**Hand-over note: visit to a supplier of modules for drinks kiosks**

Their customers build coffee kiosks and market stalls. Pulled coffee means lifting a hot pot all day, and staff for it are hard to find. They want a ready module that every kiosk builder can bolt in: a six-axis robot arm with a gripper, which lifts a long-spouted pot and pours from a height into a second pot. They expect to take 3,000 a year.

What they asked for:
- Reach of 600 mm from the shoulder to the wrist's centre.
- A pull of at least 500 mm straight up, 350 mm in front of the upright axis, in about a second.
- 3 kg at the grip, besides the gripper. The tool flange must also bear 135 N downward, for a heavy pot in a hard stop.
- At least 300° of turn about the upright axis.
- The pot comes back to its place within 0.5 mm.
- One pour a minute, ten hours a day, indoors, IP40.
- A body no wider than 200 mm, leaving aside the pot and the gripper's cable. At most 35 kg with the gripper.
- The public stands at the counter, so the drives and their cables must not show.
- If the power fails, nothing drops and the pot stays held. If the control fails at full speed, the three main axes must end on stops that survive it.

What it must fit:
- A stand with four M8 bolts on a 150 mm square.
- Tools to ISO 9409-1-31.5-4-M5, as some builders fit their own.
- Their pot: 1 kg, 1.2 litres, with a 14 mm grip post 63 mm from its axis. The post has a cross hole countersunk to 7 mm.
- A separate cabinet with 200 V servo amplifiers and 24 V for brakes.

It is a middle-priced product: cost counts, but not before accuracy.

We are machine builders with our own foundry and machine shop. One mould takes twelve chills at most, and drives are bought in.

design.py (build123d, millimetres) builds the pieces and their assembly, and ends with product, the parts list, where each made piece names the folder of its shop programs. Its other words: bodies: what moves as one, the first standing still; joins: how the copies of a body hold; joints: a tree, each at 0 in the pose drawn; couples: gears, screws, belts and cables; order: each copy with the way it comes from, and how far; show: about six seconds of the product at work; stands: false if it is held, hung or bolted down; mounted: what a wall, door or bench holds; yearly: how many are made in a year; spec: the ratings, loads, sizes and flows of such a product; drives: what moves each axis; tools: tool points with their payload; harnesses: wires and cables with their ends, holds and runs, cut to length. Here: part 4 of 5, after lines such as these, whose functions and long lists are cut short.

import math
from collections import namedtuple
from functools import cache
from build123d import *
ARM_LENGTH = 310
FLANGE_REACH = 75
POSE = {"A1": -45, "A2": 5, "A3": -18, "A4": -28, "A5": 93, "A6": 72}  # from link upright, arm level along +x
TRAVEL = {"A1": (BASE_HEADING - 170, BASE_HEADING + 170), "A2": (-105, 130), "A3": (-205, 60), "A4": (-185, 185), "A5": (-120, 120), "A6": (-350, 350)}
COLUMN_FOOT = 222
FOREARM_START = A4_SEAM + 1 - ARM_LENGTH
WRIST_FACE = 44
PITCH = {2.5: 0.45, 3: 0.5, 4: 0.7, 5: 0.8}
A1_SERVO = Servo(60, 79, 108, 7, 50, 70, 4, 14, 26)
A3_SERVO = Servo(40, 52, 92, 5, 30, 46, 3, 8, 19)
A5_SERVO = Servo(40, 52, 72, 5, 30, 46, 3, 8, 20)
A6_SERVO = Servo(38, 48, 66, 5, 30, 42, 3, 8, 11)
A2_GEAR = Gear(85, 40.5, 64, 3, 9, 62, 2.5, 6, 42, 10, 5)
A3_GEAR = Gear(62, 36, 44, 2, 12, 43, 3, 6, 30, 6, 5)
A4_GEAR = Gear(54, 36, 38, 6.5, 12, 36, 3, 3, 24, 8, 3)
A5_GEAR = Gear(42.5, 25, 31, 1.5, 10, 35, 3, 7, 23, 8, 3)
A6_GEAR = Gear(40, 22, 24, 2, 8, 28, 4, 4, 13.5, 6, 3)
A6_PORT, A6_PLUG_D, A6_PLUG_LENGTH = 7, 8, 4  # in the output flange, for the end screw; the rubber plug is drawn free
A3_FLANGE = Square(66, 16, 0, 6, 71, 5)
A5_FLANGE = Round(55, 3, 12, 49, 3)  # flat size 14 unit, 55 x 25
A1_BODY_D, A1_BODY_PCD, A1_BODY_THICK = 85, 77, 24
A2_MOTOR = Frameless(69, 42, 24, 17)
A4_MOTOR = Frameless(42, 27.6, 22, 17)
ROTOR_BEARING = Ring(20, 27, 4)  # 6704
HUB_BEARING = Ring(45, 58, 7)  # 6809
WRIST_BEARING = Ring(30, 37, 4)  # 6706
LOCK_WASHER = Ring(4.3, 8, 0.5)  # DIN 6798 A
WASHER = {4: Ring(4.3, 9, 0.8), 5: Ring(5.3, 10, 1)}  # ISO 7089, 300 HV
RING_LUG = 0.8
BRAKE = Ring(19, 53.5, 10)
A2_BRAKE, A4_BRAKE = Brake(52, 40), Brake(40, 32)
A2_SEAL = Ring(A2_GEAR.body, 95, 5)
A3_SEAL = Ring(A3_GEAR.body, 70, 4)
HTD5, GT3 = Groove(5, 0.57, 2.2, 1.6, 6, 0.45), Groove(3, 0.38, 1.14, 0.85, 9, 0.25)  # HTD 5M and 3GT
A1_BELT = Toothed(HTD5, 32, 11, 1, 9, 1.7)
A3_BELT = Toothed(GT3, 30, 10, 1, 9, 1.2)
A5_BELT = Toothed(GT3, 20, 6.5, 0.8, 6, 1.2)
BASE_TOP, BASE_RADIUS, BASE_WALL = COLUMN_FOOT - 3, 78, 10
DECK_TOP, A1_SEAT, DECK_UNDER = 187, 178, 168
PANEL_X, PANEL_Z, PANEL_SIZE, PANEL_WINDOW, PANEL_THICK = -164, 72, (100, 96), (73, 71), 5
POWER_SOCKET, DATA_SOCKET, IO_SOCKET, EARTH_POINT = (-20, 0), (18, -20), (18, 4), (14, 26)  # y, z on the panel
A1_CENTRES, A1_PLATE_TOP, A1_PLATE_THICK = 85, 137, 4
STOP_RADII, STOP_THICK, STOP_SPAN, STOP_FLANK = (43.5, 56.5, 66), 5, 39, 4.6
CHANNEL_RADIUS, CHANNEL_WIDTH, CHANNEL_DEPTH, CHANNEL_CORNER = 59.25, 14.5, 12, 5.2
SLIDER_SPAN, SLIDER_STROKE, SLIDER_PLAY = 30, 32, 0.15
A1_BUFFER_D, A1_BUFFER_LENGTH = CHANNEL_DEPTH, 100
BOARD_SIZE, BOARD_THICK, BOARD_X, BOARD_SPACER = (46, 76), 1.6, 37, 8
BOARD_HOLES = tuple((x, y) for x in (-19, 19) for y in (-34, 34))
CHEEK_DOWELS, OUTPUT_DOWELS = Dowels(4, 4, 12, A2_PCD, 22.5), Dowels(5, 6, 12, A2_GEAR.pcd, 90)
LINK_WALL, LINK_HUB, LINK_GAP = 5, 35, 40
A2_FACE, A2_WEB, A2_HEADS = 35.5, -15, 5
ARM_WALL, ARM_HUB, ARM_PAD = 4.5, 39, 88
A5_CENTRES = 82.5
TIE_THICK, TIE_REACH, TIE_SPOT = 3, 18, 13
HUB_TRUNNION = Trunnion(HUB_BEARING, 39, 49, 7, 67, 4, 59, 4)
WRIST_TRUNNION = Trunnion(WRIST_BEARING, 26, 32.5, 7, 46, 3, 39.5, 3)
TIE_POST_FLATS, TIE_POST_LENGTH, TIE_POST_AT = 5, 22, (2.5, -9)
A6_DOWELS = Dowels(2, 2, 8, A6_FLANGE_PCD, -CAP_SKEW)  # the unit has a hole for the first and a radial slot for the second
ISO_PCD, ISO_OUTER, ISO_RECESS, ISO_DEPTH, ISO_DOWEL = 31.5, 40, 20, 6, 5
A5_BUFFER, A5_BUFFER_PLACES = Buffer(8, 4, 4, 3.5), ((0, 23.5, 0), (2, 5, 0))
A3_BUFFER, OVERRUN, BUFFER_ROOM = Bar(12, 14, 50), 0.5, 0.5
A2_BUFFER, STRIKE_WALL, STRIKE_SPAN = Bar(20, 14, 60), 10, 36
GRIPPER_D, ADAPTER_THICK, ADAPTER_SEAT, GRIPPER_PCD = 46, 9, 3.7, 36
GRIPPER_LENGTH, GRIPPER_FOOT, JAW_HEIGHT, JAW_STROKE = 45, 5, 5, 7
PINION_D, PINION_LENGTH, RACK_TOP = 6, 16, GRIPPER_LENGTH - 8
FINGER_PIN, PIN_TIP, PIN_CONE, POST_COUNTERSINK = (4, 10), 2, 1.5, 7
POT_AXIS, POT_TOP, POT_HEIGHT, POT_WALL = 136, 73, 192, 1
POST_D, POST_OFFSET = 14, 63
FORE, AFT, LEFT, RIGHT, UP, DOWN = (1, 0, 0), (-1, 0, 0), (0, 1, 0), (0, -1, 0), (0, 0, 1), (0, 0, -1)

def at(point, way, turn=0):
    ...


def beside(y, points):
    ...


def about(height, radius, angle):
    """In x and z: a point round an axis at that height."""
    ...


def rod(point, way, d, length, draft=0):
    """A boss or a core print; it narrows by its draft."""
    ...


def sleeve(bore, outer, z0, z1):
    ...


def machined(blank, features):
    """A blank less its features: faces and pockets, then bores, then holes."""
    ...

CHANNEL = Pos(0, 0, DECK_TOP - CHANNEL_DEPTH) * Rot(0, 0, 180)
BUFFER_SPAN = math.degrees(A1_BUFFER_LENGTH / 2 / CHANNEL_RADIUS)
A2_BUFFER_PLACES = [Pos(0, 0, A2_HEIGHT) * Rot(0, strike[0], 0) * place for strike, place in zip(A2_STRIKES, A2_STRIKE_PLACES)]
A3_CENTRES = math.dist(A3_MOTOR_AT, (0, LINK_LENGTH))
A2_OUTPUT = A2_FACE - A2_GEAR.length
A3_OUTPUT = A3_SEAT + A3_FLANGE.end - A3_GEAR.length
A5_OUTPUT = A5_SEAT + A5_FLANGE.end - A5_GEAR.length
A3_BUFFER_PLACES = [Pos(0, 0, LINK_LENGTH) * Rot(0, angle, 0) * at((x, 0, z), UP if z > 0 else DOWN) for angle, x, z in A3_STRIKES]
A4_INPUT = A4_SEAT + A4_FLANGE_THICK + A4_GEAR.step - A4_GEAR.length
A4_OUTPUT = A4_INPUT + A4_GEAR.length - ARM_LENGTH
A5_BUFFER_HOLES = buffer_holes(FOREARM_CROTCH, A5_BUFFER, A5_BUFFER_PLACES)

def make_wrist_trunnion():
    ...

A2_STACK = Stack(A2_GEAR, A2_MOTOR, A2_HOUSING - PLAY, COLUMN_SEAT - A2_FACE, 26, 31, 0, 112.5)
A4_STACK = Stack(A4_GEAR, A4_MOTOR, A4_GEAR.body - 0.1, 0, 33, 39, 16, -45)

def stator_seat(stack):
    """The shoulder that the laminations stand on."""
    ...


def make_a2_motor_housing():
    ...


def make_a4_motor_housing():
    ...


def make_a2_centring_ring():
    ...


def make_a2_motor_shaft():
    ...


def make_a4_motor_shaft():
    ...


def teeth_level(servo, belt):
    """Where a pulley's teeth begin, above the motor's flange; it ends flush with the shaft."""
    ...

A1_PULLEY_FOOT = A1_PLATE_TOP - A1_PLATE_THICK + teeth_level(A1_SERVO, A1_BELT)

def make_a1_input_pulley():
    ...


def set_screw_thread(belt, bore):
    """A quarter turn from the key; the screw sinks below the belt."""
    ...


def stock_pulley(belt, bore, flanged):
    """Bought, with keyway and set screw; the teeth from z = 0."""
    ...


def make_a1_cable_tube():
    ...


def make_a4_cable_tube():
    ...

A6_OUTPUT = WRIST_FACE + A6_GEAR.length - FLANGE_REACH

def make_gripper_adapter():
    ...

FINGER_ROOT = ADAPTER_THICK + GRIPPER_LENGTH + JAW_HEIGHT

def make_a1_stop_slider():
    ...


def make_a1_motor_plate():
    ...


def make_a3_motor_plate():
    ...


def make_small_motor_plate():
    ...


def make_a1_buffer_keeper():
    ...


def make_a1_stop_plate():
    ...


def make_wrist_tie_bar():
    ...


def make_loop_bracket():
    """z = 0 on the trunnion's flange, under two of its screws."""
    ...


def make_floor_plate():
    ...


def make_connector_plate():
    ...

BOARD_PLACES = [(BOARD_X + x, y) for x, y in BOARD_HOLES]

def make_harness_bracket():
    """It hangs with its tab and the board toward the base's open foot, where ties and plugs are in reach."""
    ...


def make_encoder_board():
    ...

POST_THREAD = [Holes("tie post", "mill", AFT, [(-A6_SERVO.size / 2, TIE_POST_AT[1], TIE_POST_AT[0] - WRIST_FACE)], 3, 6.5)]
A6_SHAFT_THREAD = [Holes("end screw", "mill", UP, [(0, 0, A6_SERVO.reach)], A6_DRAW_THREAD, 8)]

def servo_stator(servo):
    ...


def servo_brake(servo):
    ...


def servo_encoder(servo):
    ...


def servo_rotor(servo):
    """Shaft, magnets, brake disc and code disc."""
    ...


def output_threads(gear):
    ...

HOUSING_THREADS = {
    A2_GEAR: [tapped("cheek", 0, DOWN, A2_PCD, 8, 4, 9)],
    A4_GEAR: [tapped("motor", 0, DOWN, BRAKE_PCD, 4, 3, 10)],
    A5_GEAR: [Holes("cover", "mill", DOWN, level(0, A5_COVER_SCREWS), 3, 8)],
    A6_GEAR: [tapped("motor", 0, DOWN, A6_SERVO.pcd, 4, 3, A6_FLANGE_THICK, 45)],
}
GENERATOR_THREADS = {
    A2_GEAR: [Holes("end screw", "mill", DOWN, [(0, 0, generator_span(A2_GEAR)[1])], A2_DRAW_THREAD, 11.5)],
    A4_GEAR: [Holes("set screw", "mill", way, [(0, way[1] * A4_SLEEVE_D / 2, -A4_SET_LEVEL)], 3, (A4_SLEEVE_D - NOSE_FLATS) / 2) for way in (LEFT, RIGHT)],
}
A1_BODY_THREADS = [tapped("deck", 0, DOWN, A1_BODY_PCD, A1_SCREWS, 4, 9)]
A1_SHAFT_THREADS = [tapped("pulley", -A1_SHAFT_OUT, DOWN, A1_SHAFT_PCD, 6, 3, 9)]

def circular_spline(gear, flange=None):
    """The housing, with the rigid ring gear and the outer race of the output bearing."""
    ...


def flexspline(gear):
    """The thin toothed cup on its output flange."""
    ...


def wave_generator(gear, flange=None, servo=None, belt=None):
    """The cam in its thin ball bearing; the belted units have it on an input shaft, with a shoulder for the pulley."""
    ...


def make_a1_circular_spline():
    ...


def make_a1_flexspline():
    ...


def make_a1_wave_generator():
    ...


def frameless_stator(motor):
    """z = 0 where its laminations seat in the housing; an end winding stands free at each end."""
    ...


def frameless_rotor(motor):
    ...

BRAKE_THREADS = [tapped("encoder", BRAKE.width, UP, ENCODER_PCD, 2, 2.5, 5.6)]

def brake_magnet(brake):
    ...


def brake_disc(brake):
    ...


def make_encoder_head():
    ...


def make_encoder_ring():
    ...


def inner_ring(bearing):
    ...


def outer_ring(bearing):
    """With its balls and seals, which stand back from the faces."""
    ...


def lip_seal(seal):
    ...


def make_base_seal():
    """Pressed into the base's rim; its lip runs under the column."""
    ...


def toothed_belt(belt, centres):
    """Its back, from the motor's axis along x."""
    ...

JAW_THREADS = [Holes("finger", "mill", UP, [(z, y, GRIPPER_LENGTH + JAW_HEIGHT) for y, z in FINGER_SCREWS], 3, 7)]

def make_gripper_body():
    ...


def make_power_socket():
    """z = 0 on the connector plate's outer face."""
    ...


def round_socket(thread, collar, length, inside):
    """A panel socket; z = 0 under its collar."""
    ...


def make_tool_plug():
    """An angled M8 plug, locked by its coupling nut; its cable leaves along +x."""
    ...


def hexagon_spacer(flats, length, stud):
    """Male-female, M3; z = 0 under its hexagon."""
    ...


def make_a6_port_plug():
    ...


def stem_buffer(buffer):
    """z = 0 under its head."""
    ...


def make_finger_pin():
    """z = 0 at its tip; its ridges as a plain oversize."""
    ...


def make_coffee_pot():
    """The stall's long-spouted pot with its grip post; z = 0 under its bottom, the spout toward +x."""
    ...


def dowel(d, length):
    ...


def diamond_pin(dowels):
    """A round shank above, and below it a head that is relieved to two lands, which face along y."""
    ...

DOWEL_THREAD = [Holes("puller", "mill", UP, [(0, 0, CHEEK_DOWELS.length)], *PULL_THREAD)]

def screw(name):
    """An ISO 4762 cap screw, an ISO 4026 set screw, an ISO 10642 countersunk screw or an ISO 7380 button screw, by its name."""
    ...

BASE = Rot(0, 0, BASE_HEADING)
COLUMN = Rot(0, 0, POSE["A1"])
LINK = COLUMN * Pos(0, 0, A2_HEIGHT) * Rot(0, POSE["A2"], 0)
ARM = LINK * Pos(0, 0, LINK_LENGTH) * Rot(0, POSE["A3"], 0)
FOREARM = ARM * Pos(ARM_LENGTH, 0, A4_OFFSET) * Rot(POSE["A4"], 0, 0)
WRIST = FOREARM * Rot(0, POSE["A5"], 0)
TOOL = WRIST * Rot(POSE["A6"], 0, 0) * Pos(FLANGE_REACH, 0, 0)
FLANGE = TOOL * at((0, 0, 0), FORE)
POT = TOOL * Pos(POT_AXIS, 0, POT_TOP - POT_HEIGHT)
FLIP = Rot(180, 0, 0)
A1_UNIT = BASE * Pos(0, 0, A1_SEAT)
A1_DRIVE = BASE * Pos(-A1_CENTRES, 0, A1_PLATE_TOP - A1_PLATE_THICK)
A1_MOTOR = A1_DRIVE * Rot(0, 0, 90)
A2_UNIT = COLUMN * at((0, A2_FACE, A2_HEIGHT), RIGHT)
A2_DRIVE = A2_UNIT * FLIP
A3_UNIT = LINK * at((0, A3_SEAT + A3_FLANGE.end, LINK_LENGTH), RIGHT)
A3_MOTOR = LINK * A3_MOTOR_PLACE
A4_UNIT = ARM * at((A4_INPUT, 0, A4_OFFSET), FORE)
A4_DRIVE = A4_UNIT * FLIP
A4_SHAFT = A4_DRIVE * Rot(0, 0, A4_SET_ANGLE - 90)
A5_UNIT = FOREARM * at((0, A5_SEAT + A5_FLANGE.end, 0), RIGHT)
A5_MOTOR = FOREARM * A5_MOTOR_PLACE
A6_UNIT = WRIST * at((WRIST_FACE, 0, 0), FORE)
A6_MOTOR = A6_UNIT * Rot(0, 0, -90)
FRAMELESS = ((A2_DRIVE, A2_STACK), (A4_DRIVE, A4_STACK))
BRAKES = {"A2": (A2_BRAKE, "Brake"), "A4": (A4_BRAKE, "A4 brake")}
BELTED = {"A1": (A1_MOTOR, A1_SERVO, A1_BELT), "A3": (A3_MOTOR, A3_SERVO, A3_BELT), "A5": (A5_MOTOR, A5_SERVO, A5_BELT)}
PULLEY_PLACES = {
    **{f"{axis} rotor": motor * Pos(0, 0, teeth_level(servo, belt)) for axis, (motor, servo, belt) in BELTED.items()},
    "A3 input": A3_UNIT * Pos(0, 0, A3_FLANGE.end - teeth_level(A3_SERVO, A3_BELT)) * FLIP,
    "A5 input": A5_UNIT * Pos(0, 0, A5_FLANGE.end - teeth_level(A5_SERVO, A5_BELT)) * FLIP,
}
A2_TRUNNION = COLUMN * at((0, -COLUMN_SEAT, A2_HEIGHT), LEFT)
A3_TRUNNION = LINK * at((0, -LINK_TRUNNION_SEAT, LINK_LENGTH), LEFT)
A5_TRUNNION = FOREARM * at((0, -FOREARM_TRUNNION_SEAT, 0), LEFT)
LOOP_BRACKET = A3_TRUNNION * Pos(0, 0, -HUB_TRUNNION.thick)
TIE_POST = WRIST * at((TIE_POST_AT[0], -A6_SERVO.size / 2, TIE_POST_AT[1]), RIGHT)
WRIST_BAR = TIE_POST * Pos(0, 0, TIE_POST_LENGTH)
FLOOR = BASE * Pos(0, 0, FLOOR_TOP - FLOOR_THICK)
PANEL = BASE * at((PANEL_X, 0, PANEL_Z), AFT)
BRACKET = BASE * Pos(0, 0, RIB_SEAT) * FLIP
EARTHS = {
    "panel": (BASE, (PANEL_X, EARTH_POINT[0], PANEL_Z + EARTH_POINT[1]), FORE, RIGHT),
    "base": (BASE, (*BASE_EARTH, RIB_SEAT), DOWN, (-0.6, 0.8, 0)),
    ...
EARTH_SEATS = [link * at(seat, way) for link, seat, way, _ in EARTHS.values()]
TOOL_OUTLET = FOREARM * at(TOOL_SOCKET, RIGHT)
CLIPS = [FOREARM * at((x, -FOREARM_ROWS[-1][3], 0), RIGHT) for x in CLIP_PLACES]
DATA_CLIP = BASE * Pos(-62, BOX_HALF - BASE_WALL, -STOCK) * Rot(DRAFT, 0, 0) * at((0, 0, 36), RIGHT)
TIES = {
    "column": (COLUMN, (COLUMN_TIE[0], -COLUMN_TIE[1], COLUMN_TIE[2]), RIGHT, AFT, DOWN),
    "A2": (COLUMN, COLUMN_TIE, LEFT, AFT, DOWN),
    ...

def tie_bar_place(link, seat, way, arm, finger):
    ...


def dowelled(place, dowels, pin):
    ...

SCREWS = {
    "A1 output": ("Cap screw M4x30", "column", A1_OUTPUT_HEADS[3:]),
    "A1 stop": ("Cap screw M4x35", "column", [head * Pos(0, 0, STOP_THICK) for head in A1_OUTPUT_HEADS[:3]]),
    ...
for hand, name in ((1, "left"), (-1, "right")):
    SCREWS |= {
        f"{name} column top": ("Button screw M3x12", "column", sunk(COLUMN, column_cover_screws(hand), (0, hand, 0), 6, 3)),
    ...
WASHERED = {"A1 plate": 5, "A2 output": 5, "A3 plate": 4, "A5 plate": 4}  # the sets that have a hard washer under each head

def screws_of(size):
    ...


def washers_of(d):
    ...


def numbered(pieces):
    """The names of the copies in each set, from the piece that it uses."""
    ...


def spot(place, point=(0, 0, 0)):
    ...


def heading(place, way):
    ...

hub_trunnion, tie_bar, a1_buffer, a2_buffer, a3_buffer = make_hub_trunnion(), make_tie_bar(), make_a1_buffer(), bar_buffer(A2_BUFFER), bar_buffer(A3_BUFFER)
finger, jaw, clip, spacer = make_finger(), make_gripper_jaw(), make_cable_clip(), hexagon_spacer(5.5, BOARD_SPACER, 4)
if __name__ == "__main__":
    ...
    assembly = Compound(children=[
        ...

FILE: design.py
        BASE * Pos(0, 0, BASE_TOP) * make_base_seal(),  # A1 lip seal-1
        COLUMN * Pos(0, 0, A1_SEAT + A1_BODY_THICK - STOP_THICK) * make_a1_stop_plate(),  # A1 stop plate-1
        BASE * CHANNEL * make_a1_stop_slider(),  # A1 stop slider-1
        *[BASE * CHANNEL * Rot(0, 0, hand * (SLIDER_SPAN + BUFFER_SPAN)) * a1_buffer for hand in (1, -1)],  # A1 buffer
        BASE * CHANNEL * Pos(0, 0, CHANNEL_DEPTH) * make_a1_buffer_keeper(),  # A1 buffer keeper-1
        COLUMN * Pos(0, 0, COLUMN_FOOT + 2) * make_a1_cable_tube(),  # A1 cable tube-1
        A1_UNIT * make_a1_circular_spline(),  # A1 circular spline-1
        COLUMN * Pos(0, 0, A1_SEAT) * make_a1_flexspline(),  # A1 flexspline-1
        A1_UNIT * make_a1_wave_generator(),  # A1 wave generator-1
        BASE * Pos(0, 0, A1_PULLEY_FOOT) * make_a1_input_pulley(),  # A1 input pulley-1
        PULLEY_PLACES["A1 rotor"] * stock_pulley(A1_BELT, A1_SERVO.shaft, True),  # A1 motor pulley-1
        A1_DRIVE * Pos(0, 0, teeth_level(A1_SERVO, A1_BELT)) * toothed_belt(A1_BELT, A1_CENTRES),  # A1 belt-1
        A1_DRIVE * make_a1_motor_plate(),  # A1 motor plate-1
        A1_MOTOR * servo_stator(A1_SERVO),  # A1 stator-1
        A1_MOTOR * servo_brake(A1_SERVO),  # A1 brake-1
        A1_MOTOR * servo_encoder(A1_SERVO),  # A1 encoder-1
        A1_MOTOR * servo_rotor(A1_SERVO),  # A1 rotor-1
        A2_UNIT * circular_spline(A2_GEAR),  # A2 circular spline-1
        LINK * at((0, A2_FACE, 0), RIGHT) * flexspline(A2_GEAR),  # A2 flexspline-1
        A2_UNIT * wave_generator(A2_GEAR),  # A2 wave generator-1
        LINK * at((0, LINK_HUB - A2_SEAL.width, 0), LEFT) * lip_seal(A2_SEAL),  # A2 lip seal-1
        *dowelled(LINK * at((0, A2_OUTPUT, 0), RIGHT), OUTPUT_DOWELS, diamond_pin(OUTPUT_DOWELS)),  # A2 output dowel
        *dowelled(A2_DRIVE, CHEEK_DOWELS, machined(diamond_pin(CHEEK_DOWELS), DOWEL_THREAD)),  # A2 cheek dowel
        A2_DRIVE * make_a2_centring_ring(),  # A2 centring ring-1
        *[COLUMN * place * a2_buffer for place in A2_BUFFER_PLACES],  # A2 buffer
        A2_DRIVE * make_a2_motor_housing(),  # A2 motor housing-1
        A2_DRIVE * make_a2_motor_shaft(),  # A2 motor shaft-1
        A2_DRIVE * Pos(0, 0, stator_seat(A2_STACK)) * frameless_stator(A2_MOTOR),  # A2 stator-1
        A2_DRIVE * Pos(0, 0, stator_seat(A2_STACK)) * frameless_rotor(A2_MOTOR),  # A2 rotor-1
        A3_UNIT * circular_spline(A3_GEAR, A3_FLANGE),  # A3 circular spline-1
        ARM * at((0, A3_OUTPUT + A3_GEAR.length, 0), RIGHT) * flexspline(A3_GEAR),  # A3 flexspline-1
        A3_UNIT * wave_generator(A3_GEAR, A3_FLANGE, A3_SERVO, A3_BELT),  # A3 wave generator-1
        ARM * at((0, ARM_HUB - A3_SEAL.width, 0), LEFT) * lip_seal(A3_SEAL),  # A3 lip seal-1
        *[LINK * place * a3_buffer for place in A3_BUFFER_PLACES],  # A3 buffer
        PULLEY_PLACES["A3 rotor"] * stock_pulley(A3_BELT, A3_SERVO.shaft, True),  # A3 motor pulley-1
        PULLEY_PLACES["A3 input"] * stock_pulley(A3_BELT, A3_SERVO.shaft, False),  # A3 input pulley-1
        PULLEY_PLACES["A3 rotor"] * toothed_belt(A3_BELT, A3_CENTRES),  # A3 belt-1
        A3_MOTOR * servo_stator(A3_SERVO),  # A3 stator-1
        A3_MOTOR * servo_brake(A3_SERVO),  # A3 brake-1
        A3_MOTOR * servo_encoder(A3_SERVO),  # A3 encoder-1
        A3_MOTOR * servo_rotor(A3_SERVO),  # A3 rotor-1
        A4_UNIT * circular_spline(A4_GEAR),  # A4 circular spline-1
        FOREARM * at((A4_INPUT - ARM_LENGTH, 0, 0), FORE) * flexspline(A4_GEAR),  # A4 flexspline-1
        A4_SHAFT * FLIP * wave_generator(A4_GEAR),  # A4 wave generator-1
        FOREARM * at((A4_OUTPUT, 0, 0), AFT) * make_a4_cable_tube(),  # A4 cable tube-1
        A4_DRIVE * make_a4_motor_housing(),  # A4 motor housing-1
        A4_SHAFT * make_a4_motor_shaft(),  # A4 motor shaft-1
        A4_DRIVE * Pos(0, 0, stator_seat(A4_STACK)) * frameless_stator(A4_MOTOR),  # A4 stator-1
        A4_DRIVE * Pos(0, 0, stator_seat(A4_STACK)) * frameless_rotor(A4_MOTOR),  # A4 rotor-1
        A5_UNIT * circular_spline(A5_GEAR, A5_FLANGE),  # A5 circular spline-1
        WRIST * at((0, A5_OUTPUT + A5_GEAR.length, 0), RIGHT) * flexspline(A5_GEAR),  # A5 flexspline-1
        A5_UNIT * wave_generator(A5_GEAR, A5_FLANGE, A5_SERVO, A5_BELT),  # A5 wave generator-1
        *[FOREARM * at(*hole.points, hole.way) * stem_buffer(A5_BUFFER) for hole in A5_BUFFER_HOLES],  # A5 buffer
        PULLEY_PLACES["A5 rotor"] * stock_pulley(A5_BELT, A5_SERVO.shaft, True),  # Small pulley-1
        PULLEY_PLACES["A5 input"] * stock_pulley(A5_BELT, A5_SERVO.shaft, False),  # A5 input pulley-1
        PULLEY_PLACES["A5 rotor"] * toothed_belt(A5_BELT, A5_CENTRES),  # A5 belt-1
        A5_MOTOR * servo_stator(A5_SERVO),  # A5 stator-1
        A5_MOTOR * servo_brake(A5_SERVO),  # A5 brake-1
        A5_MOTOR * servo_encoder(A5_SERVO),  # A5 encoder-1
        A5_MOTOR * servo_rotor(A5_SERVO),  # A5 rotor-1
        A6_UNIT * circular_spline(A6_GEAR),  # A6 circular spline-1
        FLANGE * Pos(0, 0, WRIST_FACE - FLANGE_REACH) * flexspline(A6_GEAR),  # A6 flexspline-1
        A6_MOTOR * wave_generator(A6_GEAR),  # A6 wave generator-1
        A6_MOTOR * servo_stator(A6_SERVO),  # A6 stator-1
        A6_MOTOR * servo_brake(A6_SERVO),  # A6 brake-1
        A6_MOTOR * servo_encoder(A6_SERVO),  # A6 encoder-1
        A6_MOTOR * servo_rotor(A6_SERVO),  # A6 rotor-1
        FLANGE * Pos(0, 0, A6_OUTPUT - 0.5 - A6_PLUG_LENGTH) * make_a6_port_plug(),  # A6 port plug-1
        TIE_POST * hexagon_spacer(TIE_POST_FLATS, TIE_POST_LENGTH, 6),  # Tie post-1
        WRIST_BAR * make_wrist_tie_bar(),  # Wrist tie bar-1
        *dowelled(A6_UNIT, A6_DOWELS, dowel(A6_DOWELS.d, A6_DOWELS.length)),  # A6 dowel
        *[drive * Pos(0, 0, stack.bearing) * inner_ring(ROTOR_BEARING) for drive, stack in FRAMELESS],  # Rotor bearing inner ring
        *[drive * Pos(0, 0, stack.bearing) * outer_ring(ROTOR_BEARING) for drive, stack in FRAMELESS],  # Rotor bearing outer ring
        A2_DRIVE * Pos(0, 0, A2_STACK.brake) * brake_magnet(A2_BRAKE),  # Brake magnet-1
        A2_DRIVE * Pos(0, 0, A2_STACK.brake) * brake_disc(A2_BRAKE),  # Brake disc-1
        A4_DRIVE * Pos(0, 0, A4_STACK.brake) * brake_magnet(A4_BRAKE),  # A4 brake magnet-1
        A4_SHAFT * Pos(0, 0, A4_STACK.brake) * brake_disc(A4_BRAKE),  # A4 brake disc-1
        *[drive * Pos(0, 0, stack.brake + BRAKE.width) * make_encoder_head() for drive, stack in FRAMELESS],  # Encoder head
        *[drive * Pos(0, 0, stack.brake + BRAKE.width) * make_encoder_ring() for drive, stack in FRAMELESS],  # Encoder ring
        A3_MOTOR * make_a3_motor_plate(),  # A3 motor plate-1
        A5_MOTOR * make_small_motor_plate(),  # Small motor plate-1
        LOOP_BRACKET * make_loop_bracket(),  # Loop bracket-1
        *[place * hub_trunnion for place in (A2_TRUNNION, A3_TRUNNION)],  # Hub trunnion
        *[place * Pos(0, 0, HUB_TRUNNION.length) * inner_ring(HUB_BEARING) for place in (A2_TRUNNION, A3_TRUNNION)],  # Hub bearing inner ring
        *[place * Pos(0, 0, HUB_TRUNNION.length) * outer_ring(HUB_BEARING) for place in (A2_TRUNNION, A3_TRUNNION)],  # Hub bearing outer ring
        A5_TRUNNION * make_wrist_trunnion(),  # Wrist trunnion-1
        A5_TRUNNION * Pos(0, 0, WRIST_TRUNNION.length) * inner_ring(WRIST_BEARING),  # Wrist bearing inner ring-1
        A5_TRUNNION * Pos(0, 0, WRIST_TRUNNION.length) * outer_ring(WRIST_BEARING),  # Wrist bearing outer ring-1
        *[tie_bar_place(*tie) * tie_bar for tie in TIES.values()],  # Tie bar
        FLOOR * make_floor_plate(),  # Floor plate-1
        BRACKET * make_harness_bracket(),  # Harness bracket-1
        *[BRACKET * Pos(x, y, TIE_THICK) * spacer for x, y in BOARD_PLACES],  # Board spacer
        BRACKET * Pos(BOARD_X, 0, TIE_THICK + BOARD_SPACER) * make_encoder_board(),  # Encoder board-1
        PANEL * make_connector_plate(),  # Connector plate-1

        PANEL * Pos(*POWER_SOCKET[::-1], PANEL_THICK) * make_power_socket(),  # Motor socket-1
        *[place * sleeve(LOCK_WASHER.bore, LOCK_WASHER.outer, 0, LOCK_WASHER.width) for place in EARTH_SEATS],  # Earth lock washer
        *[place * Pos(0, 0, LOCK_WASHER.width + RING_LUG) * screw("Button screw M4x6") for place in EARTH_SEATS],  # Earth screw
        PANEL * Pos(*DATA_SOCKET[::-1], PANEL_THICK) * round_socket(12, 17, 13, 7),  # Data socket-1
        PANEL * Pos(*IO_SOCKET[::-1], PANEL_THICK) * round_socket(12, 17, 13, 7),  # Signal socket-1
        TOOL_OUTLET * round_socket(8, 9.8, 10, 6),  # Tool socket-1
        TOOL_OUTLET * make_tool_plug(),  # Tool plug-1
        *[place * clip for place in (*CLIPS, DATA_CLIP)],  # Cable clip
        FLANGE * Pos(0, ISO_PCD / 2, -6) * dowel(ISO_DOWEL, 10),  # Flange dowel-1
        FLANGE * make_gripper_adapter(),  # Gripper adapter-1
        FLANGE * Pos(0, 0, ADAPTER_THICK) * make_gripper_body(),  # Gripper body-1
        FLANGE * rod((0, 0, ADAPTER_THICK + RACK_TOP), DOWN, PINION_D, PINION_LENGTH),  # Gripper pinion-1
        *[FLANGE * Pos(0, 0, ADAPTER_THICK) * Rot(0, 0, turn) * jaw for turn in (180, 0)],  # Gripper jaw
        TOOL * Pos(FINGER_ROOT, 0, 0) * finger,  # Finger-1
        TOOL * Pos(FINGER_ROOT, 0, 0) * FLIP * finger,  # Finger-2
        *[TOOL * turn * at((POT_AXIS - POST_OFFSET, PIN_TIP, 0), LEFT) * make_finger_pin() for turn in (Pos(), FLIP)],  # Finger pin
        POT * make_coffee_pot(),  # Coffee pot-1
        *screws_of("Button screw M3x6"),  # Button screw M3x6
        *screws_of("Button screw M3x8"),  # Button screw M3x8
        *screws_of("Button screw M3x10"),  # Button screw M3x10
        *screws_of("Button screw M3x12"),  # Button screw M3x12
        *screws_of("Button screw M4x8"),  # Button screw M4x8
        *screws_of("Button screw M4x10"),  # Button screw M4x10
        *screws_of("Button screw M4x12"),  # Button screw M4x12
        *screws_of("Cap screw M2.5x8"),  # Cap screw M2.5x8
        *screws_of("Cap screw M2.5x16"),  # Cap screw M2.5x16
        *screws_of("Cap screw M3x8"),  # Cap screw M3x8
        *screws_of("Cap screw M3x10"),  # Cap screw M3x10
        *screws_of("Cap screw M3x12"),  # Cap screw M3x12
        *screws_of("Cap screw M3x16"),  # Cap screw M3x16
        *screws_of("Cap screw M3x30"),  # Cap screw M3x30
        *screws_of("Cap screw M3x55"),  # Cap screw M3x55
        *screws_of("Cap screw M4x10"),  # Cap screw M4x10
        *screws_of("Cap screw M4x12"),  # Cap screw M4x12
        *screws_of("Cap screw M4x16"),  # Cap screw M4x16
        *screws_of("Cap screw M4x30"),  # Cap screw M4x30
        *screws_of("Cap screw M4x35"),  # Cap screw M4x35
        *screws_of("Cap screw M4x40"),  # Cap screw M4x40
        *screws_of("Cap screw M5x12"),  # Cap screw M5x12
        *screws_of("Cap screw M5x16"),  # Cap screw M5x16
        *screws_of("Cap screw M5x50"),  # Cap screw M5x50
        *screws_of("Countersunk screw M3x8"),  # Countersunk screw M3x8
        *screws_of("Set screw M3x3"),  # Set screw M3x3
        *screws_of("Set screw M5x12"),  # Set screw M5x12
        *washers_of(4),  # Washer M4
        *washers_of(5),  # Washer M5
    ])

# ---------------------------------------------------------------- product
# The castings are A356-T6; their heat treatment before machining is left out of the plans
CASTING, PLASTIC, STAINLESS, ALLOY = "aluminium A356", "PC-ABS V0", "stainless steel 304", "aluminium 6061-T6"
WHITE_PAINT, WHITE_PLASTIC = "#eeeeea paint", "#eeeeea plastic"
MADE = {
    **dict.fromkeys(("Base", "Rotating column", "Link arm", "Arm housing", "Forearm", "Wrist housing"), (CASTING, WHITE_PAINT)),
    **dict.fromkeys(("Left column cover", "Right column cover", "Belt cover", "Cable cover", "Arm cover", "Forearm cover"), (PLASTIC, WHITE_PLASTIC)),
    **dict.fromkeys(("A1 cable tube", "A4 cable tube"), ("acetal (POM)", WHITE_PLASTIC)),
    **dict.fromkeys(("A2 motor housing", "A4 motor housing", "A1 input pulley"), (ALLOY, "aluminium")),
    **dict.fromkeys(("Hub trunnion", "Wrist trunnion", "A2 motor shaft", "A4 motor shaft", "A2 centring ring", "Tool flange"), ("steel C45", "blackened steel")),
    **dict.fromkeys(("A1 motor plate", "Small motor plate", "Floor plate", "Connector plate"), ("mild steel S235", "zinc steel")),
    **dict.fromkeys(("Tie bar", "Harness bracket"), (STAINLESS, "stainless steel")),
    **dict.fromkeys(("Gripper adapter", "Finger"), (ALLOY, "black anodised")),
    "A1 stop plate": ("wear steel 450 HB", "blackened steel"),
    "Wrist cap": (ALLOY, WHITE_PAINT),
    "Encoder board": ("FR4", "green plastic"),
    "A5 belt cover": (PLASTIC, WHITE_PLASTIC),
    "A1 stop slider": ("alloy steel 42CrMo4", "blackened steel"),
    "A1 buffer keeper": ("structural steel S355", "zinc steel"),
    "A3 motor plate": ("mild steel S235", "zinc steel"),
    **dict.fromkeys(("Loop bracket", "Wrist tie bar"), (STAINLESS, "stainless steel")),
}
COPIES = numbered({key: size for key, (size, _, _) in SCREWS.items()})
WASHERS = numbered({key: f"Washer M{d}" for key, d in WASHERED.items()})
# Each axis: ratio, rated and peak torque in N m, speed in degrees a second, rated phase current in A, phase wire.
# The torques are the reducers' limits for average and repeated peak torque; at 75% efficiency each motor gives more.
# Each brake holds more than the rated torque, and slips below the peak.
Drive = namedtuple("Drive", "ratio rated peak speed amps wire")
DRIVES = {
    "A1": Drive(100, 87, 204, 336, 2.6, "AWG20"), "A2": Drive(100, 87, 204, 336, 2.6, "AWG20"), "A3": Drive(100, 31, 70, 390, 1.6, "AWG22"),
    "A4": Drive(50, 7, 23, 600, 1.1, "AWG24"), "A5": Drive(80, 7.7, 16, 529, 1.1, "AWG24"), "A6": Drive(50, 3.5, 8.3, 800, 0.7, "AWG24"),
}


def threads_of(features):
    return [{"male": False, "d": f.d, "pitch": PITCH[f.d], "from": list(p), "to": list(Vector(p) - Vector(f.way) * f.depth)} for f in features for p in f.points]


def stud(d, length, pitch=None):
    return {"male": True, "d": d, "pitch": pitch or PITCH[d], "from": [0, 0, 0], "to": [0, 0, -length]}


def spacer_threads(length, stud_length):
    return [stud(3, stud_length), {"male": False, "d": 3, "pitch": PITCH[3], "from": [0, 0, length], "to": [0, 0, length - 6]}]


def bought(name, finish, grams, threads=(), material="steel"):
    return {"bought": name, "finish": finish, "material": material, "grams": grams, **({"threads": list(threads)} if threads else {})}


def servo_pieces(axis, watts, torque, holding, grams, **threads):
    name = f"AC servo motor 200 V {watts} W, {torque} N m, to 8000 rpm, with 24 V spring brake {holding} N m and gear-counting multi-turn absolute encoder"
    parts = (("stator", "black paint", 0.5), ("rotor", "steel", 0.2), ("brake", "aluminium", 0.23), ("encoder", "dark grey plastic", 0.07))
    return {f"{axis} {part}": bought(name, finish, round(grams * share), threads_of(threads.get(part, ()))) for part, finish, share in parts}


def frameless_pieces(axis, size, stator, rotor):
    name = f"frameless servo motor {size}"
    return {f"{axis} stator": bought(name, "copper", stator), f"{axis} rotor": bought(name, "steel", rotor)}


def reducer_pieces(axis, kind, grams, housing=(), output=(), shaft=()):
    name = f"strain wave reducer, {kind}, {DRIVES[axis].ratio}:1, with input bearing, crossed-roller output bearing and grease seals"
    parts = zip(("circular spline", "flexspline", "wave generator"), grams, (housing, output, shaft))
    return {f"{axis} {part}": bought(name, "steel", mass, threads_of(threads)) for part, mass, threads in parts}


def brake_pieces(piece, torque, magnet, disc):
    name = f"slim spring-applied brake 24 V {torque} N m, bore {BRAKE.bore}"
    return {f"{piece} magnet": bought(name, "zinc steel", magnet, threads_of(BRAKE_THREADS)), f"{piece} disc": bought(name, "steel", disc)}


def pulley_piece(axis, kind, grams):
    _, servo, belt = BELTED[axis]
    name = f"timing pulley {'HTD 5M' if belt.groove is HTD5 else '3GT'}, {belt.teeth} teeth, {kind}, for a {belt.width} mm belt, bore {servo.shaft} H7 with keyway"
    return bought(name, "aluminium", grams, threads_of(set_screw_thread(belt, servo.shaft)), "aluminium")


def bearing_pieces(piece, name, grams):
    return {f"{piece} {ring} ring": bought(name, "steel", grams * share) for ring, share in (("inner", 0.4), ("outer", 0.6))}


STANDARDS = {"Cap": "ISO4762", "Button": "ISO7380", "Set": "ISO4026", "Countersunk": "ISO10642"}
COUPLING = {"d": 8, "pitch": 1, "from": [0, 0, 3], "to": [0, 0, 10]}  # IEC 61076-2-104
ENCODER_NAME = "hollow Wiegand multi-turn absolute encoder 5 V, RS-485, bore 19"
GRIPPER_NAME = "parallel gripper with servo motor, rack and pinion, 24 V 140 N, self-locking, with grip sensing"
PIECES = {
    **{name: {"folder": name.lower().replace(" ", "_"), "material": material, "finish": finish} for name, (material, finish) in MADE.items()},
    **{size: {"bought": f"{STANDARDS[size.split()[0]]} {size.split()[-1]}", "finish": "blackened steel"} for size, _, _ in SCREWS.values()},
    **servo_pieces("A1", 400, 1.27, 1.3, 1700), **servo_pieces("A3", 150, 0.48, 0.6, 800),
    **servo_pieces("A5", 100, 0.32, 0.18, 600), **servo_pieces("A6", 50, 0.16, 0.16, 450, brake=POST_THREAD, rotor=A6_SHAFT_THREAD),
    **reducer_pieces("A1", "size 25 hollow hat type", (880, 800, 420), A1_BODY_THREADS, (), A1_SHAFT_THREADS),
    **reducer_pieces("A2", "size 25 cup type", (830, 378, 266), HOUSING_THREADS[A2_GEAR], output_threads(A2_GEAR), GENERATOR_THREADS[A2_GEAR]),
    **reducer_pieces("A3", "size 17 with input shaft", (500, 150, 120), (), output_threads(A3_GEAR)),
    **reducer_pieces("A4", "size 14 with hollow input shaft", (340, 100, 80), HOUSING_THREADS[A4_GEAR], output_threads(A4_GEAR), GENERATOR_THREADS[A4_GEAR]),
    **reducer_pieces("A5", "size 14 flat, 55 x 25, with input shaft", (205, 70, 65), HOUSING_THREADS[A5_GEAR], output_threads(A5_GEAR)),
    **reducer_pieces("A6", "size 11 cup type", (140, 34, 30), HOUSING_THREADS[A6_GEAR], output_threads(A6_GEAR)),
    **frameless_pieces("A2", "69 x 23, 200 V 400 W, 1.2 N m", 340, 105), **frameless_pieces("A4", "42 x 23, 200 V 100 W, 0.25 N m", 105, 24),
    **brake_pieces("Brake", 1.3, 115, 15), **brake_pieces("A4 brake", 0.32, 75, 10),
    "Encoder head": bought(ENCODER_NAME, "black plastic", 10),
    "Encoder ring": bought(ENCODER_NAME, "steel", 4),
    **bearing_pieces("Rotor bearing", "sealed ball bearing 6704-2RS, 20 x 27 x 4", 6),
    **bearing_pieces("Hub bearing", "sealed ball bearing 6809-2RS, 45 x 58 x 7", 40),
    **bearing_pieces("Wrist bearing", "sealed ball bearing 6706-2RS, 30 x 37 x 4", 8),
    "A1 lip seal": bought("axial lip seal 140 x 155", "black rubber", 14, material="rubber FKM"),
    "A2 lip seal": bought("radial lip seal 85 x 95 x 5", "black rubber", 9, material="rubber FKM"),
    "A3 lip seal": bought("radial lip seal 62 x 70 x 4", "black rubber", 5, material="rubber FKM"),
    "A1 belt": bought("toothed belt HTD 330-5M-9", "black rubber", 12, material="rubber CR"),
    "A3 belt": bought("toothed belt 300-3GT-9", "black rubber", 7, material="rubber CR"),
    "A5 belt": bought("toothed belt 225-3GT-6", "black rubber", 3, material="rubber CR"),
    "A1 motor pulley": pulley_piece("A1", "two flanges", 58),
    "A3 motor pulley": pulley_piece("A3", "two flanges", 17), "A3 input pulley": pulley_piece("A3", "plain", 13),
    "Small pulley": pulley_piece("A5", "two flanges", 4.5), "A5 input pulley": pulley_piece("A5", "plain", 3),
    "A2 buffer": bought("polyurethane bar {} x {} x {}, 55 Shore D".format(*A2_BUFFER), WHITE_PLASTIC, 20, material="TPU"),
    "A1 buffer": bought(f"polyurethane round cord {A1_BUFFER_D} x {A1_BUFFER_LENGTH}, 55 Shore D", WHITE_PLASTIC, 13, material="TPU"),
    "A3 buffer": bought("polyurethane bar {} x {} x {}, 55 Shore D".format(*A3_BUFFER), WHITE_PLASTIC, 10, material="TPU"),
    "A6 port plug": bought("rubber plug 8 x 4 for a 7 mm hole", "black rubber", 0.2, material="rubber NBR"),
    "A5 buffer": bought("polyurethane stem buffer 8 x 4, 95 Shore A", WHITE_PLASTIC, 0.3, material="TPU"),
    **{f"Washer M{d}": {"bought": f"ISO7089 M{d}", "finish": "blackened steel"} for d in WASHER},
    "A2 output dowel": bought("diamond locating pin 5 m6 x 12, head 5.96, hardened", "steel", 1.8),
    "A2 cheek dowel": bought("diamond locating pin 4 m6 x 12, head 3.96, hardened, tapped M2.5", "steel", 0.8, threads_of(DOWEL_THREAD)),
    "Tie post": bought("hexagon spacer M3 x 22, male-female, stainless", "stainless steel", 3.7, spacer_threads(TIE_POST_LENGTH, 6), STAINLESS),
    "A6 dowel": {"bought": "ISO2338 2x8"},
    "Flange dowel": {"bought": "ISO2338 5x10"},
    "Finger pin": bought("grooved locating pin 4 x 10 with cone tip, stainless", "stainless steel", 0.9, material=STAINLESS),
    "Board spacer": bought("hexagon spacer M3 x 8, male-female", "brass", 1.6, spacer_threads(BOARD_SPACER, 4), "brass"),
    "Motor socket": bought("bulkhead connector, 38 crimp contacts and 2 leading earth contacts, 250 V 10 A", "grey paint", 70),
    "Earth screw": {"bought": "ISO7380 M4x6", "finish": "zinc steel"},
    "Earth lock washer": bought("serrated lock washer DIN 6798 A 4.3", "zinc steel", 0.1),
    "Data socket": bought("M12 panel socket, screened, 17 pins, 30 V 1.5 A", "nickel", 14, [stud(12, 7, 1)], "brass"),
    "Signal socket": bought("M12 panel socket, screened, A-coded, 4 pins, 60 V 4 A", "nickel", 14, [stud(12, 7, 1)], "brass"),
    "Tool socket": bought("M8 panel socket, screened, 4 pins, 30 V 3 A", "nickel", 5, [stud(8, 6, 0.75), COUPLING | {"male": True}], "brass"),
    "Tool plug": bought("M8 angled plug with coupling nut, 4 pins", "black plastic", 8, [COUPLING | {"male": False}], "TPU"),
    "Access plug": bought("snap-in hole plug 31", WHITE_PLASTIC, 1.5, material="PA6"),
    "Cable clip": bought("self-adhesive cable clip 5.5, foot 13 x 13", WHITE_PLASTIC, 0.5, material="PA6"),
    "Gripper body": bought(GRIPPER_NAME, "black paint", 260, material="aluminium"),
    "Gripper pinion": bought(GRIPPER_NAME, "steel", 3.5),
    "Gripper jaw": bought(GRIPPER_NAME, "blackened steel", 28, threads_of(JAW_THREADS)),
    "Coffee pot": bought("long-spouted coffee pot 1.2 l with grip post", "stainless steel", 1000, material=STAINLESS) | {"prop": True},
}


def ones(*pieces):
    return [f"{piece}-1" for piece in pieces]


def servo_case(axis):
    return ones(f"{axis} stator", f"{axis} brake", f"{axis} encoder")


def reducer(axis):
    return ones(f"{axis} circular spline", f"{axis} flexspline", f"{axis} wave generator")


def several(piece, count):
    return [f"{piece}-{k + 1}" for k in range(count)]


def earth(name):
    n = list(EARTHS).index(name) + 1
    return [f"Earth lock washer-{n}", f"Earth screw-{n}"]


def frameless_fixed(axis, n):
    return [*ones(f"{axis} motor housing", f"{axis} stator", f"{axis} circular spline"), f"Rotor bearing outer ring-{n}", f"{BRAKES[axis][1]} magnet-1", f"Encoder head-{n}"]


def frameless_turning(axis, n):
    return [*ones(f"{axis} motor shaft", f"{axis} rotor", f"{axis} wave generator"), f"Rotor bearing inner ring-{n}", f"{BRAKES[axis][1]} disc-1", f"Encoder ring-{n}"]


SPACERS, A2_BUFFERS = several("Board spacer", len(BOARD_HOLES)), several("A2 buffer", len(A2_BUFFER_PLACES))
A1_BUFFERS, A3_BUFFERS, A5_BUFFERS, CHEEK_PINS, OUTPUT_PINS = (several(piece, 2) for piece in ("A1 buffer", "A3 buffer", "A5 buffer", "A2 cheek dowel", "A2 output dowel"))
BODIES = {
    "base": [*ones("Base", "A1 lip seal", "A1 circular spline", "A1 motor plate", "A1 belt", "Floor plate", "Harness bracket", "Encoder board",
                   "Connector plate", "Motor socket", "Data socket", "Signal socket", "A1 stop slider", "A1 buffer keeper"),
             "Cable clip-3", *A1_BUFFERS, *earth("panel"), *earth("base"), *servo_case("A1"), *SPACERS],
    "column": [*ones("Rotating column", "Left column cover", "Right column cover", "A1 flexspline", "A1 stop plate", "A1 cable tube", "Hub trunnion",
                     "Hub bearing inner ring", "Tie bar", "A2 centring ring"), "Tie bar-2", *CHEEK_PINS, *A2_BUFFERS, *earth("column"), *frameless_fixed("A2", 1)],
    "link": [*ones("Link arm", "Belt cover", "Cable cover", "A2 flexspline", "A2 lip seal", "Hub bearing outer ring", "A3 circular spline", "A3 belt", "A3 motor plate"),
             "Hub trunnion-2", "Hub bearing inner ring-2", "Tie bar-3", "Tie bar-4", "Loop bracket-1", *A3_BUFFERS, *OUTPUT_PINS, *earth("link"), *servo_case("A3")],
    "arm": [*ones("Arm housing", "Arm cover", "A3 flexspline", "A3 lip seal"), "Hub bearing outer ring-2", "Tie bar-5", *earth("arm"), *frameless_fixed("A4", 2)],
    "forearm": [*ones("Forearm", "Forearm cover", "Access plug", "A4 flexspline", "A4 cable tube", "A5 circular spline", "A5 belt", "Wrist trunnion", "Wrist bearing inner ring",
                      "Tool socket", "Tool plug", "Cable clip", "A5 belt cover", "Small motor plate"), "Tie bar-6", "Tie bar-7", "Cable clip-2", *A5_BUFFERS, *earth("forearm"), *servo_case("A5")],
    "wrist": [*ones("Wrist housing", "Wrist cap", "A5 flexspline", "Wrist bearing outer ring", "A6 circular spline", "Tie post", "Wrist tie bar", "A6 dowel"), "A6 dowel-2", *servo_case("A6")],
    "tool": ones("Tool flange", "A6 flexspline", "A6 port plug", "Flange dowel", "Gripper adapter", "Gripper body", "Coffee pot"),  # the pot is only held by the fingers
    "left jaw": ones("Gripper jaw", "Finger", "Finger pin"),
    "right jaw": ["Gripper jaw-2", "Finger-2", "Finger pin-2"],
    "pinion": ones("Gripper pinion"),
    "A1 input": ones("A1 wave generator", "A1 input pulley"),
    "A1 rotor": ones("A1 rotor", "A1 motor pulley"),
    "A2 rotor": frameless_turning("A2", 1),
    "A3 input": ones("A3 wave generator", "A3 input pulley"),
    "A3 rotor": ones("A3 rotor", "A3 motor pulley"),
    "A4 rotor": frameless_turning("A4", 2),
    "A5 input": ones("A5 wave generator", "A5 input pulley"),
    "A5 rotor": ones("A5 rotor", "Small pulley"),
    "A6 rotor": ones("A6 rotor", "A6 wave generator"),
}
for key, (_, body, _) in SCREWS.items():
    BODIES[body] += COPIES[key] + WASHERS.get(key, [])

JOINS = [
    *([f"{a}-1", f"{b}-1", "press"] for a, b in (
        ("A1 lip seal", "Base"), ("A2 lip seal", "Link arm"), ("A3 lip seal", "Arm housing"), ("A4 cable tube", "A4 flexspline"),
        ("A6 port plug", "A6 flexspline"), ("Flange dowel", "Tool flange"))),
    *([copy, f"{piece}-1", kind] for copies, piece, kind in (
        (CHEEK_PINS, "Rotating column", "press"), (OUTPUT_PINS, "Link arm", "press"),
        (A2_BUFFERS, "Rotating column", "glue"), (A3_BUFFERS, "Link arm", "glue"), (A5_BUFFERS, "Forearm", "press")) for copy in copies),
    ["Access plug-1", "Forearm-1", "snap"], ["Cable clip-3", "Base-1", "glue"],
    *(join for n in (1, 2) for join in (
        [f"A6 dowel-{n}", "Wrist housing-1", "press"], [f"Finger pin-{n}", f"Finger-{n}", "press"], [f"Cable clip-{n}", "Forearm cover-1", "glue"])),
    # Stators and bearings are bonded with retaining compound, as the warm aluminium would let a press fit go.
    ["Hub bearing outer ring-1", "Link arm-1", "glue"], ["Hub bearing outer ring-2", "Arm housing-1", "glue"], ["Wrist bearing outer ring-1", "Wrist housing-1", "glue"],
    *(join for n, axis in ((1, "A2"), (2, "A4")) for join in (
        [f"{axis} stator-1", f"{axis} motor housing-1", "glue"], [f"Rotor bearing outer ring-{n}", f"{axis} motor housing-1", "glue"],
        [f"{axis} rotor-1", f"{axis} motor shaft-1", "glue"], [f"Encoder ring-{n}", f"{axis} motor shaft-1", "glue"],
        [f"Rotor bearing inner ring-{n}", f"{axis} motor shaft-1", "glue"])),
]


def hinge(name, on, moves, place, way, ranged=True):
    limits = {"range": [end - POSE[name] for end in TRAVEL[name]]} if ranged else {}
    return {"name": name, "type": "hinge", "on": on, "moves": moves, "at": spot(place), "axis": heading(place, way), **limits}


def spinner(name, on, place, way=UP):
    return hinge(name, on, name, place, way, False)


JOINTS = [
    hinge("A1", "base", "column", Pos(0, 0, COLUMN_FOOT), UP), hinge("A2", "column", "link", LINK, LEFT), hinge("A3", "link", "arm", ARM, LEFT),
    hinge("A4", "arm", "forearm", FOREARM * Pos(FOREARM_START, 0, 0), FORE), hinge("A5", "forearm", "wrist", WRIST, LEFT), hinge("A6", "wrist", "tool", TOOL, FORE),
    *({"name": f"{hand} jaw", "type": "slide", "on": "tool", "moves": f"{hand} jaw", "at": spot(TOOL, (FINGER_ROOT, 0, 0)), "axis": heading(TOOL, way), "range": [0, JAW_STROKE]}
      for hand, way in (("left", LEFT), ("right", RIGHT))),
    spinner("pinion", "tool", FLANGE * Pos(0, 0, ADAPTER_THICK + RACK_TOP - PINION_LENGTH / 2)),
    spinner("A1 input", "base", A1_UNIT), spinner("A1 rotor", "base", A1_MOTOR), spinner("A2 rotor", "column", A2_DRIVE),
    spinner("A3 input", "link", A3_UNIT, DOWN), spinner("A3 rotor", "link", A3_MOTOR), spinner("A4 rotor", "arm", A4_UNIT),
    spinner("A5 input", "forearm", A5_UNIT, DOWN), spinner("A5 rotor", "forearm", A5_MOTOR), spinner("A6 rotor", "wrist", A6_UNIT),
]
PULLEYS = {"A1": ones("A1 motor pulley", "A1 input pulley"), "A3": ones("A3 motor pulley", "A3 input pulley"), "A5": ones("Small pulley", "A5 input pulley")}
COUPLES = [
    *({"follows": f"{axis} input" if axis in PULLEYS else f"{axis} rotor", "drive": axis, "ratio": -drive.ratio,
       "between": ones(f"{axis} wave generator", f"{axis} flexspline"), "unit": True} for axis, drive in DRIVES.items()),
    *({"follows": f"{axis} rotor", "drive": f"{axis} input", "ratio": 1, "between": pair, "belt": f"{axis} belt-1"} for axis, pair in PULLEYS.items()),
    {"follows": "pinion", "drive": "left jaw", "ratio": 360 / (math.pi * PINION_D), "between": ["Gripper pinion-1", "Gripper jaw-1"], "unit": True},
    {"follows": "right jaw", "drive": "pinion", "ratio": math.pi * PINION_D / 360, "between": ["Gripper jaw-2", "Gripper pinion-1"], "unit": True},
]


# ---------------------------------------------------------------- order of assembly
def put(place, way, *copies, travel=250):
    return {"put": [c if c[0] == "@" or c[-2] == "-" else f"{c}-1" for c in copies], "from": heading(place, way), "travel": travel}


def fasten(*sets):
    return [{"put": copies[key], "from": heading(SCREWS[key][2][0], UP), "travel": 250} for key in sets for copies in (WASHERS, COPIES) if key in copies]


def aside(name, first, *steps):
    return {"group": name, "steps": [{"put": first}, *steps]}


def both_rings(bearing, n):
    return [f"{bearing} bearing {ring} ring-{n}" for ring in ("inner", "outer")]


def belted_motor(axis, place, plate_copy, way):
    """The belt goes on while the plate is loose; a spring gauge pulls the plate along its slots as it is screwed fast."""
    return [aside(f"{axis} motor", [*servo_case(axis), f"{axis} rotor-1"], put(place, UP, plate_copy), *fasten(f"{axis} motor"),
                  put(place, UP, PULLEYS[axis][0]), *fasten(f"{axis} rotor")),
            put(place, way, f"@{axis} motor"), {"put": [f"{axis} belt-1"], "in_place": "wound"}, *fasten(f"{axis} plate")]


def belted_reducer(axis, place):
    return [aside(f"{axis} reducer", reducer(axis), put(place, DOWN, PULLEYS[axis][1]), *fasten(f"{axis} input")),
            put(place, DOWN, f"@{axis} reducer"), *fasten(f"{axis} unit", f"{axis} output")]


def frameless_motor(axis, n, place):
    return [aside(f"{axis} shaft", ones(f"{axis} motor shaft"), put(place, UP, f"{axis} rotor")),
            aside(f"{axis} motor", ones(f"{axis} motor housing"), put(place, DOWN, *both_rings("Rotor", n)),
                  put(place, DOWN, f"{axis} stator"), put(place, DOWN, f"@{axis} shaft")),
            put(place, UP, f"@{axis} motor"), put(place, UP, *(f"{BRAKES[axis][1]} {part}" for part in ("magnet", "disc")))]


def earth_steps(name):
    link, _, way, _ = EARTHS[name]
    return [put(link, way, copy) for copy in earth(name)]


def buffer_steps(link, copies, holes):
    return [put(link, hole.way, copy) for copy, hole in zip(copies, holes)]


def bar_steps(link, copies, places):
    return [put(link * place, DOWN, copy, travel=30) for copy, place in zip(copies, places)]


def tie_bar_steps(name):
    link, _, way, _, _ = TIES[name]
    path = [(0, -6, 0), (0, 0, 16), (0, -22, 0), (0, 0, -8)] * (name == "waist") + [Vector(way) * 100]
    return [{"put": [f"Tie bar-{list(TIES).index(name) + 1}"], "path": [heading(link, move) for move in path]}, *fasten(f"{name} tie")]


ORDER = [
    {"put": ["Base-1"]}, put(BASE, UP, "A1 stop slider"), put(BASE, UP, *A1_BUFFERS), put(BASE, UP, "A1 buffer keeper"), *fasten("A1 keeper"),
    put(BASE, UP, "A1 lip seal"), put(BASE, DOWN, "Cable clip-3"),
    aside("column", ["Rotating column-1"], put(BASE, DOWN, "A1 cable tube"), put(BASE, DOWN, *reducer("A1")), *fasten("A1 output"),
          put(BASE, DOWN, "A1 stop plate"), *fasten("A1 stop"), put(BASE, DOWN, "A1 input pulley"), *fasten("A1 pulley"), *tie_bar_steps("column"), *tie_bar_steps("A2"),
          *earth_steps("column"), *bar_steps(COLUMN, A2_BUFFERS, A2_BUFFER_PLACES)),
    put(BASE, UP, "@column"), *fasten("A1 unit"), *belted_motor("A1", A1_MOTOR, "A1 motor plate-1", DOWN), *earth_steps("base"),
    aside("bracket", ["Harness bracket-1"], put(BRACKET, UP, *SPACERS), put(BRACKET, UP, "Encoder board"), *fasten("board")),
    put(BASE, DOWN, "@bracket"), *fasten("bracket"),
    aside("link", ["Link arm-1"], put(LINK, LEFT, "A2 lip seal"), put(LINK, LEFT, *OUTPUT_PINS), put(LINK, LEFT, *reducer("A2")), *fasten("A2 output"),
          put(LINK, RIGHT, *both_rings("Hub", 1)), *tie_bar_steps("waist"), *tie_bar_steps("cheek"), *earth_steps("link"),
          *bar_steps(LINK, A3_BUFFERS, A3_BUFFER_PLACES)),
    put(COLUMN, UP, "@link"), put(COLUMN, LEFT, "A2 centring ring"), put(COLUMN, LEFT, *CHEEK_PINS), put(COLUMN, RIGHT, "Hub trunnion-1"), *fasten("A2 trunnion"),
    *frameless_motor("A2", 1, A2_DRIVE), *fasten("A2 unit", "A2 brake", "A2 generator"), put(A2_DRIVE, UP, "Encoder head-1", "Encoder ring-1"), *fasten("A2 encoder"),
    aside("arm", ["Arm housing-1"], put(ARM, LEFT, "A3 lip seal"), put(ARM, RIGHT, *both_rings("Hub", 2)), *tie_bar_steps("arm"), *earth_steps("arm")),
    put(LINK, UP, "@arm"), *belted_reducer("A3", A3_UNIT), put(LINK, RIGHT, "Hub trunnion-2"), *fasten("A3 trunnion"),
    put(LINK, RIGHT, "Loop bracket"), *fasten("loop bracket"), *belted_motor("A3", A3_MOTOR, "A3 motor plate-1", UP),
    aside("A4 drive", reducer("A4"), *frameless_motor("A4", 2, A4_DRIVE), *fasten("A4 motor"), put(A4_DRIVE, UP, "Encoder head-2", "Encoder ring-2"), *fasten("A4 encoder"),
          *(put(place, UP, copy) for place, copy in zip(SCREWS["A4 generator"][2], COPIES["A4 generator"])), put(ARM, FORE, "A4 cable tube")),
    put(ARM, FORE, "@A4 drive"), *fasten("A4 unit"), put(ARM, FORE, "Forearm"), *fasten("A4 output"), put(ARM, FORE, "Access plug"),
    *buffer_steps(FOREARM, A5_BUFFERS, A5_BUFFER_HOLES), *earth_steps("forearm"),
    aside("wrist", ["Wrist housing-1"], put(WRIST, RIGHT, *both_rings("Wrist", 1)), put(WRIST, FORE, "A6 dowel-1", "A6 dowel-2")),
    put(FOREARM, FORE, "@wrist"), *belted_reducer("A5", A5_UNIT), put(FOREARM, RIGHT, "Wrist trunnion"), *fasten("A5 trunnion"),
    *belted_motor("A5", A5_MOTOR, "Small motor plate-1", UP), *tie_bar_steps("forearm"), *tie_bar_steps("A5 loop"), put(FOREARM, RIGHT, "Tool socket"),
    aside("A6 drive", reducer("A6"), put(WRIST, AFT, *servo_case("A6"), "A6 rotor"), *fasten("A6 motor", "A6 generator"), put(WRIST, FORE, "A6 port plug")),
    put(WRIST, FORE, "@A6 drive"), put(WRIST, FORE, "Wrist cap"), *fasten("A6 unit"), put(WRIST, RIGHT, "Tie post"), put(WRIST, RIGHT, "Wrist tie bar"), *fasten("wrist tie"),
    aside("flange", ["Tool flange-1"], put(TOOL, FORE, "Flange dowel")), put(WRIST, FORE, "@flange"), *fasten("A6 output"),
    aside("panel", ["Connector plate-1"], put(PANEL, UP, "Motor socket"), *fasten("power socket"), put(PANEL, UP, "Data socket", "Signal socket"), *earth_steps("panel")),
    put(PANEL, UP, "@panel"), *fasten("connector plate"), put(BASE, DOWN, "Floor plate"), *fasten("floor plate"),
    put(COLUMN, LEFT, "Left column cover"), *fasten("left column top", "left column low"),
    put(COLUMN, RIGHT, "Right column cover"), *fasten("right column top", "right column low"),
    put(LINK, LEFT, "Belt cover"), *fasten("left cheek", "left cheek large", "belt cover low"),
    put(LINK, RIGHT, "Cable cover"), *fasten("right cheek", "right cheek large", "waist"),
    put(ARM, UP, "Arm cover"), *fasten("arm cover"),
    put(FOREARM, LEFT, "A5 belt cover"), *fasten("left forearm", "left forearm front"), put(FOREARM, RIGHT, "Forearm cover"), *fasten("right forearm"),
    put(TOOL, FORE, "Gripper adapter"), *fasten("adapter"),
    put(TOOL, FORE, "Gripper body", "Gripper pinion", "Gripper jaw-1", "Gripper jaw-2"), *fasten("gripper"),
    aside("left finger", ["Finger-1"], put(TOOL, RIGHT, "Finger pin-1")), aside("right finger", ["Finger-2"], put(TOOL, LEFT, "Finger pin-2")),
    put(TOOL, FORE, "@left finger"), put(TOOL, FORE, "@right finger"), *fasten("left finger", "right finger"),
    put(FOREARM, RIGHT, "Cable clip-1", "Cable clip-2"), put(FOREARM, RIGHT, "Tool plug"),
    put(TOOL, FORE, "Coffee pot") | {"aside": {copy: heading(TOOL, Vector(way) * JAW_STROKE) for hand, way in (("left", LEFT), ("right", RIGHT)) for copy in BODIES[f"{hand} jaw"]}},
]

# ---------------------------------------------------------------- wiring
# The controller is a cabinet of its own on 200 to 240 V, fed through a 30 mA residual-current device of type B, and is left out. From it come:
#   Motor socket     six servo amplifiers, 200 V three-phase, 2.6 A (A1, A2), 1.6 A (A3), 1.1 A (A4, A5) and 0.7 A (A6), three times that at
#                    the peak: U, V, W and PE to each motor; six brake outputs, 24 V 0.3 A: a pair to each brake; PE to the earth screws
#   Data socket      a screened RS-485 pair from each amplifier to its own encoder, ended and biased in these two; 24 V 0.2 A (fused 1 A)
#                    to the encoder board, which gives each encoder a fused 5 V 60 mA; a seventh pair to the board's memory
#   Signal socket    24 V 1 A (fused 2 A), the grip command and the gripped signal, through the arm to the tool socket and the gripper's own driver
# In the arm, each encoder's supply and pair share one screen, earthed at the board; the tool lines have another, clamped to both sockets' shells.
# Stop button, door and enabling switch act in two channels on the cabinet's safety board, which cuts the torque and drops all brakes.
PHASES = (("U", "brown"), ("V", "black"), ("W", "grey"), ("PE", "green-yellow"))
BRAKE_POLES = (("BR+", "red"), ("BR-", "blue"))
ENCODER_CORES = (("{}_5V", "red", 0.06), ("GND", "black", 0.06), ("{}_A", "white", 0.03), ("{}_B", "blue", 0.03), ("SCREEN", "clear", 0.01))
# Net, colour to DIN 47100, and amps, from pin 1 on.
DATA_CORES = list(zip(
    [*(f"{line}_{half}" for line in (*DRIVES, "CTL") for half in "AB"), "+24V", "GND", "SCREEN"],
    "white brown green yellow grey pink blue red black violet grey-pink red-blue white-green brown-green white-yellow yellow-brown clear".split(),
    [0.03] * 14 + [0.2, 0.2, 0.01]))
TOOL_CORES = (("TOOL_24V", "brown", 1), ("GRIP", "white", 0.02), ("TOOL_0V", "blue", 1), ("GRIPPED", "black", 0.02))
SERVOS = {"A1": (A1_MOTOR, A1_SERVO), "A3": (A3_MOTOR, A3_SERVO), "A5": (A5_MOTOR, A5_SERVO), "A6": (A6_MOTOR, A6_SERVO)}
BUNDLES = {"column": 8.6, "A2": 5, "waist": 8.6, "cheek": 7.6, "arm": 7.6, "forearm": 6.6, "A3 loop": 7.6, "A5 loop": 4.2, "wrist": 4.2}  # across, at each tie

TOOL_LOOP = 360  # so that A5 and A6 keep their whole travel

# The plug pair on a frameless motor's leads: body, link, place, the way to the motor, the leads' length, and where they are led.
LEAD_PLUGS = {"A2": ("column", COLUMN, (-25, 56, 259), UP, 45, [(-14, 66, 296), (-20, 63, 280)]),
              "A4": ("arm", ARM, (48, -2, 43), RIGHT, 50, [(79, -16, 36), (64, -20, 38), (52, -22, 42)])}


def terminal(copy, by, place, point, out, row=LEFT, **more):
    return {"on": copy, "by": by, "at": spot(place, point), "out": heading(place, out), "row": heading(place, row), **more}


def breakout(place, point, along):
    return {"at": spot(place, point), "along": heading(place, along)}


def led(place, *points):
    return [spot(place, point) for point in points]


def coiled(place, *points):
    """Points round a place's y axis: angle from +x upward, radius, y."""
    return [spot(place, *beside(y, [about(0, radius, angle)])) for angle, radius, y in points]


def braided(*via):
    """A run across a joint; it is tied with the joint in the middle of its travel."""
    return {"via": list(via), "cover": "braid"}


def phase_wires(axis, source, first_pin, sink):
    drive = DRIVES[axis]
    return [[f"{axis}_{net}", f"{source}.{first_pin + k}", f"{sink}.{k}", f"{drive.wire} {colour} PTFE flex", 0.1 if net == "PE" else drive.amps]
            for k, (net, colour) in enumerate(PHASES, 1)]
